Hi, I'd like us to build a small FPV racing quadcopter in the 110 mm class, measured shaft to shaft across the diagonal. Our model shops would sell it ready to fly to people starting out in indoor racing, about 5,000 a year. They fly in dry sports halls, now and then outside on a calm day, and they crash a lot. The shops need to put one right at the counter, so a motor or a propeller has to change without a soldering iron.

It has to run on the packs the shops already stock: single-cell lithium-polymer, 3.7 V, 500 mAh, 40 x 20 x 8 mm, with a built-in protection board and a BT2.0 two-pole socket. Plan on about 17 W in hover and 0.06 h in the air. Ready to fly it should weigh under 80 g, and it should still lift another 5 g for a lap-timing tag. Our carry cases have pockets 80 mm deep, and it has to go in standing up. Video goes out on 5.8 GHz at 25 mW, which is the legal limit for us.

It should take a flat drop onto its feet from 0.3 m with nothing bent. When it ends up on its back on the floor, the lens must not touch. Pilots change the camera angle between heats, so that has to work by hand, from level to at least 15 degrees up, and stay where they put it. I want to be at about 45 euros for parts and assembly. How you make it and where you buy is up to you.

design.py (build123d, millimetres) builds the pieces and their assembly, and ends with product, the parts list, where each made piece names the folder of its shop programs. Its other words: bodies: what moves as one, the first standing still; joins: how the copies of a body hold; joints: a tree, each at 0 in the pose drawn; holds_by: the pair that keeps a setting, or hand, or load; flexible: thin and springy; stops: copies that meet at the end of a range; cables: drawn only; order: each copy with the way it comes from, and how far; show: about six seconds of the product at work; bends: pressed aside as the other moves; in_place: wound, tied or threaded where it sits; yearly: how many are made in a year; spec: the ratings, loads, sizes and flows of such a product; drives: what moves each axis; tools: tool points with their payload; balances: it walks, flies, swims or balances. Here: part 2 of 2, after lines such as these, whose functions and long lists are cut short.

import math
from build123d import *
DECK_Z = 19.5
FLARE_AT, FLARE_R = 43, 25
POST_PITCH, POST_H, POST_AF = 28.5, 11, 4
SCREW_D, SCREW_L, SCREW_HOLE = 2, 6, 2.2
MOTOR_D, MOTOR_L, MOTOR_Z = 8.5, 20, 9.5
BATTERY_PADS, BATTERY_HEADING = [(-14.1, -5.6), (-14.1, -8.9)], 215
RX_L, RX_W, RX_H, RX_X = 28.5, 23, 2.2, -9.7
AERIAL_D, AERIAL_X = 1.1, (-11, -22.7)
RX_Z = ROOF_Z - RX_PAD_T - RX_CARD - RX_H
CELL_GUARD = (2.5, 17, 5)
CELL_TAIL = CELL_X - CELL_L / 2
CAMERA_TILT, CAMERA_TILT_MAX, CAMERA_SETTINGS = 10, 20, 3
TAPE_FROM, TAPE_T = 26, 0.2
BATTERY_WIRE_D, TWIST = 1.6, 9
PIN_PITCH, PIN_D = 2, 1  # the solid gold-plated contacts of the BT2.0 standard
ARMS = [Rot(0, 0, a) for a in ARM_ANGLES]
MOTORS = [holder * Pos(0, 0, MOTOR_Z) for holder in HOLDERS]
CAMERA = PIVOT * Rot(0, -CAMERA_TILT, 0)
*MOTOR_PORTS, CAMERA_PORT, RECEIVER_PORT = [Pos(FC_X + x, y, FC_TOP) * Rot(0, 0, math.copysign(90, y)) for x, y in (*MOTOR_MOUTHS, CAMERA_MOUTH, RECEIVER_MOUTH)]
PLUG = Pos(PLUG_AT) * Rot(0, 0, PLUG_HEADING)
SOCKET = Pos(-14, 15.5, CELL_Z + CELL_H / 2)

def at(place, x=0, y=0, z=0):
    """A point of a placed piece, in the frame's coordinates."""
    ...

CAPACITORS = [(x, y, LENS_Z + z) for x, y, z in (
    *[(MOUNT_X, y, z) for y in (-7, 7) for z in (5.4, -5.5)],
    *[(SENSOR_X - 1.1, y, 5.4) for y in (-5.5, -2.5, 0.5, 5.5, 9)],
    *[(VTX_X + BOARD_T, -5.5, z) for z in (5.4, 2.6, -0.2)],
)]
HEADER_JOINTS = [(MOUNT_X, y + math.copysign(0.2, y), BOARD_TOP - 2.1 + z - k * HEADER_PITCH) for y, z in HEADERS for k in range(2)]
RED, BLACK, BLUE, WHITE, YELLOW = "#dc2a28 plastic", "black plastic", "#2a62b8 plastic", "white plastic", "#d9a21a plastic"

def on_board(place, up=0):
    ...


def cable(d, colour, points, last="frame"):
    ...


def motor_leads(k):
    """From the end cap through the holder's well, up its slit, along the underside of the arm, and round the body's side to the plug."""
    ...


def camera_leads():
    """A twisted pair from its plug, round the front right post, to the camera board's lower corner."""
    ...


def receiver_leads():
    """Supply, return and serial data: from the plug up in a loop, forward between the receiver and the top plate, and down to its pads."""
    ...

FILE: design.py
def aerials():
    """The grey one is taped under the front right arm; the tan one hangs past the rear right arm."""
    z, under = RX_Z + RX_H - 0.9, DECK_Z - 0.6
    grey = [(AERIAL_X[0], -RX_W / 2 + 0.4, z), (-10.6, -14.4, 28.6), (-7.3, -16.8, 27.8), (-2.2, -17.8, 27.1), (2.7, -19.4, 25.7), (7.9, -20.5, 23.3), (11.6, -21.4, 19.5), at(ARMS[1], TAPE_FROM + 1, -2.4, under), at(ARMS[1], FLARE_AT - 2, -2.4, under)]
    tan = [(AERIAL_X[1], -RX_W / 2 + 0.4, z), (-23.2, -13.8, 27.6), (-24.6, -15.4, 24.4), (-26.2, -17, 20.4), (-27.5, -19.6, 17.4), (-28, -26, 15.7), (-28.3, -34, 15)]
    return [cable(AERIAL_D, "grey plastic", grey), cable(AERIAL_D, "#8a7058 plastic", tan)]


def battery_leads():
    lands = [Pos(on_board(hole, BATTERY_WIRE_D / 2 - 0.1)) * Rot(0, 0, BATTERY_HEADING) for hole in BATTERY_PADS]
    red = [at(lands[0]), at(lands[0], 4), (-29.6, -10.6, 25), (-33.6, -11.6, 26.4), at(PLUG, 0, 0, PIN_PITCH / 2), at(PLUG, 1.4, 0, PIN_PITCH / 2)]
    black = [at(lands[1]), at(lands[1], 3.6), (-29.2, -12.8, 24), (-33.6, -12.5, 24.4), at(PLUG, 0, 0, -PIN_PITCH / 2), at(PLUG, 1.4, 0, -PIN_PITCH / 2)]
    return [cable(BATTERY_WIRE_D, RED, red), cable(BATTERY_WIRE_D, BLACK, black)]


def cell_leads():
    """Long enough to reach the battery plug behind the tail; unplugged, they lie folded along the cell's left side."""
    tail, y, z = CELL_TAIL - CELL_GUARD[0], SOCKET.position.Y, SOCKET.position.Z
    way = [(tail + 0.5, 5.5), (tail - 2.8, 7), (tail - 4.2, 10.5), (tail - 2.8, y - 1.4), (tail + 1, y), (SOCKET.position.X, y)]
    return [cable(BATTERY_WIRE_D, colour, [(*p, z + up) for p in way]) for colour, up in ((RED, PIN_PITCH / 2), (BLACK, -PIN_PITCH / 2))]


ROTORS = ["front left rotor", "front right rotor", "rear right rotor", "rear left rotor"]
MOTOR = "coreless brushed motor 8520, 3.7 V 2.3 A, 1 mm shaft, two clockwise (red plus, blue minus) and two anticlockwise (white plus, black minus)"
CAMERA_UNIT = "FPV camera with 5.8 GHz 25 mW transmitter and dipole antenna, 3.3 to 5.5 V 280 mA"
RECEIVER = "2.4 GHz serial receiver with two aerials, 3.3 to 10 V 30 mA"
CELL = "lithium-polymer battery 802040, 1S 3.7 V 0.5 Ah 25C, with protection board, 2.4 V and 15 A cut-off"
CARBON = "#2e2e31 plastic"
PROP_COPIES = ["Propeller CW-1", "Propeller CCW-1", "Propeller CW-2", "Propeller CCW-2"]
FOUR = range(1, 5)
SOCKET_COPIES, PLUG_COPIES = ([*[f"Motor {half}-{k}" for k in FOUR], f"Camera {half}-1", f"Receiver {half}-1"] for half in ("socket", "plug"))


def stator(k):
    return [f"Motor {part}-{k}" for part in ("can", "tube", "magnet", "end cap")] + [f"Motor {part}-{2 * k - j}" for part in ("bush", "brush") for j in (1, 0)]


def rotor(k):
    return [f"Motor {part}-{k}" for part in ("shaft", "winding", "commutator")]


CAMERA_COPIES = [
    *[f"{name}-1" for name in ("Transmitter board", "Transmitter shield", "Camera board", "Image sensor", "Lens holder", "Lens barrel", "Lens glass", "Antenna boot", "Antenna coax", "Antenna dipole", "Antenna cover")],
    "Board header-1", "Board header-2",
    *[f"Camera capacitor-{k + 1}" for k in range(len(CAPACITORS))],
    *[f"Header joint-{k + 1}" for k in range(len(HEADER_JOINTS))],
]

product = {
    "name": "Micro FPV racing quadcopter, 110 mm",
    "yearly": 5000,
    "pieces": {
        "Bottom plate": {"folder": "bottom_plate", "material": "aluminium 7075-T6", "finish": CARBON},
        "Top plate": {"folder": "top_plate", "material": "phenolic laminate", "finish": CARBON},
        "Post": {"bought": f"nylon hexagon standoff M{SCREW_D} x {POST_H}, female, {POST_AF} across flats", "material": "PA6", "finish": "black plastic", "grams": 0.14,
                 "threads": [{"male": False, "d": SCREW_D, "pitch": 0.4, "from": [0, 0, 0], "to": [0, 0, POST_H]}]},
        "Frame screw": {"bought": f"ISO7045 M{SCREW_D}x{SCREW_L}", "material": "PA6", "finish": "black plastic", "grams": 0.04},
        "Motor holder": {"folder": "motor_holder", "material": "rubber EPDM", "finish": "black rubber"},  # 70 Shore A
        "Motor can": {"bought": MOTOR, "material": "steel", "finish": "#c8141e paint", "grams": 1.7},
        "Motor tube": {"bought": MOTOR, "material": "brass", "finish": "brass", "grams": 0.3},
        "Motor bush": {"bought": MOTOR, "material": "sintered bronze", "finish": "bronze", "grams": 0.025},
        "Motor magnet": {"bought": MOTOR, "material": "neodymium", "finish": "nickel", "grams": 2.2},
        "Motor end cap": {"bought": MOTOR, "material": "PA6", "finish": "white plastic", "grams": 0.1},
        "Motor brush": {"bought": MOTOR, "material": "silver palladium", "finish": "silver", "grams": 0.005},
        "Motor shaft": {"bought": MOTOR, "material": "steel", "finish": "steel", "grams": 0.15},
        "Motor winding": {"bought": MOTOR, "material": "copper", "finish": "copper", "grams": 0.5},
        "Motor commutator": {"bought": MOTOR, "material": "copper", "finish": "brass", "grams": 0.02},
        "Propeller CW": {"folder": "propeller_cw", "material": "PA6", "finish": "#ff7a14 plastic"},
        "Propeller CCW": {"folder": "propeller_ccw", "material": "PA6", "finish": "black plastic"},
        "Controller pad": {"folder": "controller_pad", "material": "foam", "finish": "black foam"},
        "Flight controller": {"folder": "flight_controller", "material": "FR4", "finish": "black plastic"},
        "Motor socket": {"bought": "Hirose DF52-2S-0.8H board connector, two poles, 2.5 A", "material": "LCP", "finish": "black plastic", "grams": 0.03},
        "Motor plug": {"bought": "Hirose DF52-2P-0.8C crimp connector, two poles, 2.5 A on 28 AWG", "material": "PBT", "finish": "black plastic", "grams": 0.02},
        "Camera socket": {"bought": "Molex PicoBlade 53048 board connector, two poles, 1 A", "material": "PA6", "finish": "black plastic", "grams": 0.07},
        "Camera plug": {"bought": "Molex PicoBlade 51021 crimp connector, two poles, 1 A", "material": "PBT", "finish": "black plastic", "grams": 0.04},
        "Receiver socket": {"bought": "Molex PicoBlade 53048 board connector, three poles, 1 A", "material": "PA6", "finish": "black plastic", "grams": 0.09},
        "Receiver plug": {"bought": "Molex PicoBlade 51021 crimp connector, three poles, 1 A", "material": "PBT", "finish": "black plastic", "grams": 0.05},
        "Lead staking": {"bought": "two-part epoxy resin for staking", "material": "epoxy resin", "finish": "#4a3828 plastic", "grams": 0.06},
        "Receiver pad": {"folder": "receiver_pad", "material": "foam", "finish": "white foam"},
        "Receiver wrap": {"bought": RECEIVER, "material": "PET", "finish": "#7a5a40 plastic", "grams": 0.3},
        "Receiver board": {"bought": RECEIVER, "material": "FR4", "finish": "green plastic", "grams": 1.6},
        "Receiver card": {"bought": RECEIVER, "material": "card", "finish": "white plastic", "grams": 0.1},
        "Camera pad": {"folder": "camera_pad", "material": "foam", "finish": "white foam"},
        "Camera seat": {"folder": "camera_seat", "material": "TPU", "finish": "white plastic"},  # 95 Shore A
        "Transmitter board": {"bought": CAMERA_UNIT, "material": "FR4", "finish": "#4a4436 plastic", "grams": 0.5},
        "Transmitter shield": {"bought": CAMERA_UNIT, "material": "nickel silver", "finish": "#55565a paint", "grams": 0.25},
        "Board header": {"bought": CAMERA_UNIT, "material": "PA6", "finish": "black plastic", "grams": 0.08},
        "Camera board": {"bought": CAMERA_UNIT, "material": "FR4", "finish": "#4a4436 plastic", "grams": 0.5},
        "Camera capacitor": {"bought": CAMERA_UNIT, "material": "ceramic", "finish": "#b09a6a plastic", "grams": 0.01},
        "Header joint": {"bought": CAMERA_UNIT, "material": "tin", "finish": "silver", "grams": 0.006},
        "Image sensor": {"bought": CAMERA_UNIT, "material": "silicon", "finish": "dark blue plastic", "grams": 0.05},
        "Lens holder": {"bought": CAMERA_UNIT, "material": "PC", "finish": "black plastic", "grams": 0.2},
        "Lens barrel": {"bought": CAMERA_UNIT, "material": "PC", "finish": "black plastic", "grams": 0.6},
        "Lens glass": {"bought": CAMERA_UNIT, "material": "glass", "finish": "clear", "grams": 0.3},
        "Lens guard": {"bought": "EPDM rubber tube 12 x 15, 4 long", "material": "rubber EPDM", "finish": "black rubber", "grams": 0.32},
        "Antenna boot": {"bought": CAMERA_UNIT, "material": "polyolefin", "finish": "black rubber", "grams": 0.05},
        "Antenna coax": {"bought": CAMERA_UNIT, "material": "copper", "finish": "black plastic", "grams": 0.12, "flexible": True},
        "Antenna dipole": {"bought": CAMERA_UNIT, "material": "brass", "finish": "brass", "grams": 0.35},
        "Antenna cover": {"bought": CAMERA_UNIT, "material": "polyolefin", "finish": "black rubber", "grams": 0.15},
        "Camera band": {"bought": "rubber band 25 x 1.5", "material": "rubber NR", "finish": "#d2a05a rubber", "grams": 0.15},
        # Both ties are one article, trimmed after fitting; their pawls and teeth aren't drawn
        "Inner cable tie": {"bought": "cable tie 3.6 x 140, inner strap", "material": "PA6", "finish": "black plastic", "grams": 0.55, "flexible": True},
        "Outer cable tie": {"bought": "cable tie 3.6 x 140, outer strap", "material": "PA6", "finish": "black plastic", "grams": 0.55, "flexible": True},
        "Hoop sleeve": {"bought": "heat-shrink sleeve 4.8, 24 long", "material": "polyolefin", "finish": "white plastic", "grams": 0.15, "flexible": True},
        "Arm tape": {"bought": "PVC insulating tape, 17 wide", "material": "PVC", "finish": "black plastic", "grams": 0.1, "flexible": True},
        "Battery plug": {"bought": "battery plug BT2.0, two 1.0 mm pins, 9 A lasting, 15 A peak", "material": "PA6", "finish": "white plastic", "grams": 0.25},
        "Cell pad": {"folder": "controller_pad", "material": "foam", "finish": "black foam"},
        "Cell": {"bought": CELL, "material": "aluminium pouch", "finish": "aluminium", "grams": 14},
        "Cell protection board": {"bought": CELL, "material": "FR4", "finish": "#c08a2a plastic", "grams": 0.5},
        "Cell socket": {"bought": "BT2.0 connector, two 1.0 mm sleeves, 9 A lasting, 15 A peak", "material": "PA6", "finish": "white plastic", "grams": 0.2},
        "Cell band": {"bought": "rubber band 30 x 2", "material": "rubber NR", "finish": "#dca514 rubber", "grams": 0.25},
    },
    "bodies": {"frame": [], "camera": [*CAMERA_COPIES, "Lens guard-1", "Camera pad-1", "Camera seat-1"], **{name: [*rotor(k), prop] for k, name, prop in zip(FOUR, ROTORS, PROP_COPIES)}},
    "joins": [
        *[[f"Motor holder-{k}", "Bottom plate-1", "snap"] for k in FOUR],
        *[[f"Motor can-{k}", f"Motor holder-{k}", "press"] for k in FOUR],
        *[[prop, f"Motor shaft-{k}", "press"] for k, prop in zip(FOUR, PROP_COPIES)],
        *[[f"Arm tape-{k}", "Bottom plate-1", "glue"] for k in FOUR],
        ["Controller pad-1", "Bottom plate-1", "glue"],
        ["Flight controller-1", "Controller pad-1", "glue"],
        *[[socket, "Flight controller-1", "solder"] for socket in SOCKET_COPIES],
        *[[plug, socket, "press"] for plug, socket in zip(PLUG_COPIES, SOCKET_COPIES)],
        ["Lead staking-1", "Flight controller-1", "glue"],
        ["Receiver pad-1", "Top plate-1", "glue"],
        ["Receiver card-1", "Receiver pad-1", "glue"],
        ["Camera pad-1", "Camera seat-1", "glue"],
        ["Camera pad-1", "Transmitter board-1", "glue"],
        ["Lens guard-1", "Lens barrel-1", "press"],
        ["Camera band-1", "Post-1", "tie"],  # both rubber bands are stretched and hooked on, not knotted
        ["Camera band-1", "Post-2", "tie"],
        ["Inner cable tie-1", "Top plate-1", "tie"],
        ["Outer cable tie-1", "Top plate-1", "tie"],
        ["Cell pad-1", "Bottom plate-1", "glue"],
        ["Cell protection board-1", "Cell-1", "glue"],  # sold welded to the cell's tabs and taped down
        ["Cell band-1", "Bottom plate-1", "tie"],
        ["Cell band-1", "Cell-1", "tie"],
    ],
    "joints": [
        *[{"name": name, "type": "hinge", "on": "frame", "moves": name, "at": at(place, z=MOTOR_L), "axis": [0, 0, 1 if k % 2 else -1]} for k, (name, place) in enumerate(zip(ROTORS, MOTORS))],
        # The seat rocks on the notch's edge as on a knife edge, and clicks in at 0, 10 or 20 degrees with about 6 N at the lens
        {"name": "camera tilt", "type": "hinge", "on": "frame", "moves": "camera", "at": at(CAMERA), "axis": [0, -1, 0], "range": [-CAMERA_TILT, CAMERA_TILT_MAX - CAMERA_TILT],
         "holds_by": ["Camera seat-1", "Bottom plate-1"]},
    ],
    "stops": [{"joint": "camera tilt", "at": end - CAMERA_TILT, "between": ["Camera seat-1", "Bottom plate-1"]} for end in (0, CAMERA_TILT_MAX)],
    "bends": [["Camera band-1", "Lens holder-1"], ["Camera band-1", "Lens barrel-1"]],
    # At peak torque a propeller turns about 30,000 rpm and lifts about 30 g
    "drives": [{"joint": name, "by": [f"Motor can-{k}", f"Motor shaft-{k}"], "rated": 0.001, "peak": 0.0015, "speed": 30000 * 6} for k, name in zip(FOUR, ROTORS)],
    "tools": [{"on": "Bottom plate-1", "at": [0, 0, DECK_Z], "payload_kg": 0.005}],  # spare lift, for a load under the cell's band; there is no mount
    "balances": True,
    # Rails
    #   VBAT: the cell, 3.7 V (4.2 full, 3 under full load when nearly empty), 5 A in hover and 9.8 A at most, through its protection board,
    #         the battery plug and two 22 AWG leads to J1. The plug is the only switch; it hangs unplugged, and meets the cell's socket
    #         behind the tail for flight. The cell is taken off to be charged; USB feeds the processor only, since Q5's body diode blocks toward VBAT
    #         The plug bears 9 A lasting and 15 A at peak, where the cell's board cuts off
    #   +5V: step-up U5, from VBAT, 0.31 A        +3V0: regulator U3, from VBAT or USB, 0.08 A
    # Loads
    #   motors, 2.3 A at peak: low-side transistors Q1 to Q4 (5 A) with flyback diodes, keyed sockets J2 to J5 (2.5 A), one pair of 28 AWG leads each
    #         Shunts R1 to R4, 20 milliohm, show the processor each motor's current; it turns a jammed motor's transistor off
    #         Each socket has VBAT on pole 2, so a motor's hand sets its sense: clockwise front left and rear right, anticlockwise on the other diagonal
    #   camera and transmitter: +5V at socket J6 (1 A), twisted pair        receiver: +5V and serial data at socket J7 (1 A), three wires, two aerials
    #   gyro and accelerometer U2: on the controller, +3V0 and SPI
    # The radio's arming switch, or the loss of its signal, turns Q1 to Q4 off
    "cables": [*cell_leads(), *battery_leads(), *[lead for k in range(4) for lead in motor_leads(k)], *camera_leads(), *receiver_leads(), *aerials()],
    "order": [
        {"put": ["Bottom plate-1"]},
        {"put": [f"Post-{k}" for k in FOUR], "from": [0, 0, 1], "travel": 15},
        {"put": [f"Frame screw-{k}" for k in FOUR], "from": [0, 0, -1], "travel": 10},
        {"put": [f"Motor holder-{k}" for k in FOUR], "from": [0, 0, 1], "travel": 25},
        *[{"put": stator(k) + rotor(k), "from": [0, 0, 1], "travel": 20} for k in FOUR],  # its plug first, down the bore and out of the slit
        {"put": ["Controller pad-1"], "from": [0, 0, 1], "travel": 15},
        # All soldering is done on the bench, with both sides of the board free: the sockets, and the leads on which the battery plug comes
        {"group": "controller", "steps": [
            {"put": ["Flight controller-1"]},
            {"put": SOCKET_COPIES, "from": [0, 0, 1], "travel": 5},
            {"put": ["Battery plug-1"], "from": [-1, 0, 0], "travel": 20},
            {"put": ["Lead staking-1"], "in_place": "poured"},
        ]},
        {"put": ["@controller"], "from": [0, 0, 1], "travel": 15},
        {"group": "camera", "steps": [
            {"put": ["Camera seat-1"]},
            {"put": ["Camera pad-1"], "from": list(Plane(CAMERA).x_dir), "travel": 10},
            {"put": CAMERA_COPIES, "from": list(Plane(CAMERA).z_dir), "travel": 20},
            {"put": ["Lens guard-1"], "from": list(Plane(CAMERA).x_dir), "travel": 10},
        ]},
        {"put": ["@camera"], "from": [0, 0, 1], "travel": 20},
        {"put": ["Camera band-1"], "in_place": "wound"},  # dropped over the front posts now, and pulled over the lens once the top plate is on
        {"group": "roof", "steps": [
            {"put": ["Top plate-1"]},
            {"put": ["Receiver pad-1"], "from": [0, 0, -1], "travel": 10},
            {"put": ["Receiver wrap-1", "Receiver board-1", "Receiver card-1"], "from": [0, 0, -1], "travel": 10},
        ]},
        {"put": ["@roof"], "path": [[-8, 0, 0], [0, 0, 2.5], [-45, 0, 0]]},  # under the antenna and over the seat's hook
        {"put": [f"Frame screw-{k + 4}" for k in FOUR], "from": [0, 0, 1], "travel": 10},
        # Every plug goes in, and comes out, from the side, with the frame closed
        *[{"put": [plug], "from": list(Plane(port).x_dir), "travel": 10} for plug, port in zip(PLUG_COPIES, (*MOTOR_PORTS, CAMERA_PORT, RECEIVER_PORT))],
        {"put": [f"Arm tape-{k}" for k in FOUR], "in_place": "wound"},
        {"put": ["Inner cable tie-1"], "in_place": "tied"},
        {"put": ["Outer cable tie-1"], "in_place": "tied"},
        {"put": ["Hoop sleeve-1", "Hoop sleeve-2"], "in_place": "threaded"},  # each tail is arched into the sleeve on the other tie, and both are shrunk
        {"put": PROP_COPIES, "from": [0, 0, 1], "travel": 10},
        {"put": ["Cell pad-1"], "from": [0, 0, -1], "travel": 20},
        {"put": ["Cell-1", "Cell protection board-1", "Cell socket-1"], "from": [0, 0, -1], "travel": 20},
        {"put": ["Cell band-1"], "in_place": "wound"},
    ],
    "show": [
        {"move": {"camera tilt": -CAMERA_TILT}, "seconds": 0.6},
        {"move": {"camera tilt": CAMERA_TILT_MAX - CAMERA_TILT}, "seconds": 0.9},
        {"move": {name: 360 for name in ROTORS}, "seconds": 1.2},
        {"move": {name: 3600 for name in ROTORS}, "seconds": 3.3, "steady": True},
    ],
    "spec": {"grams": 59, "volts": 3.7, "watts": 17, "run_hours": 0.06},
}
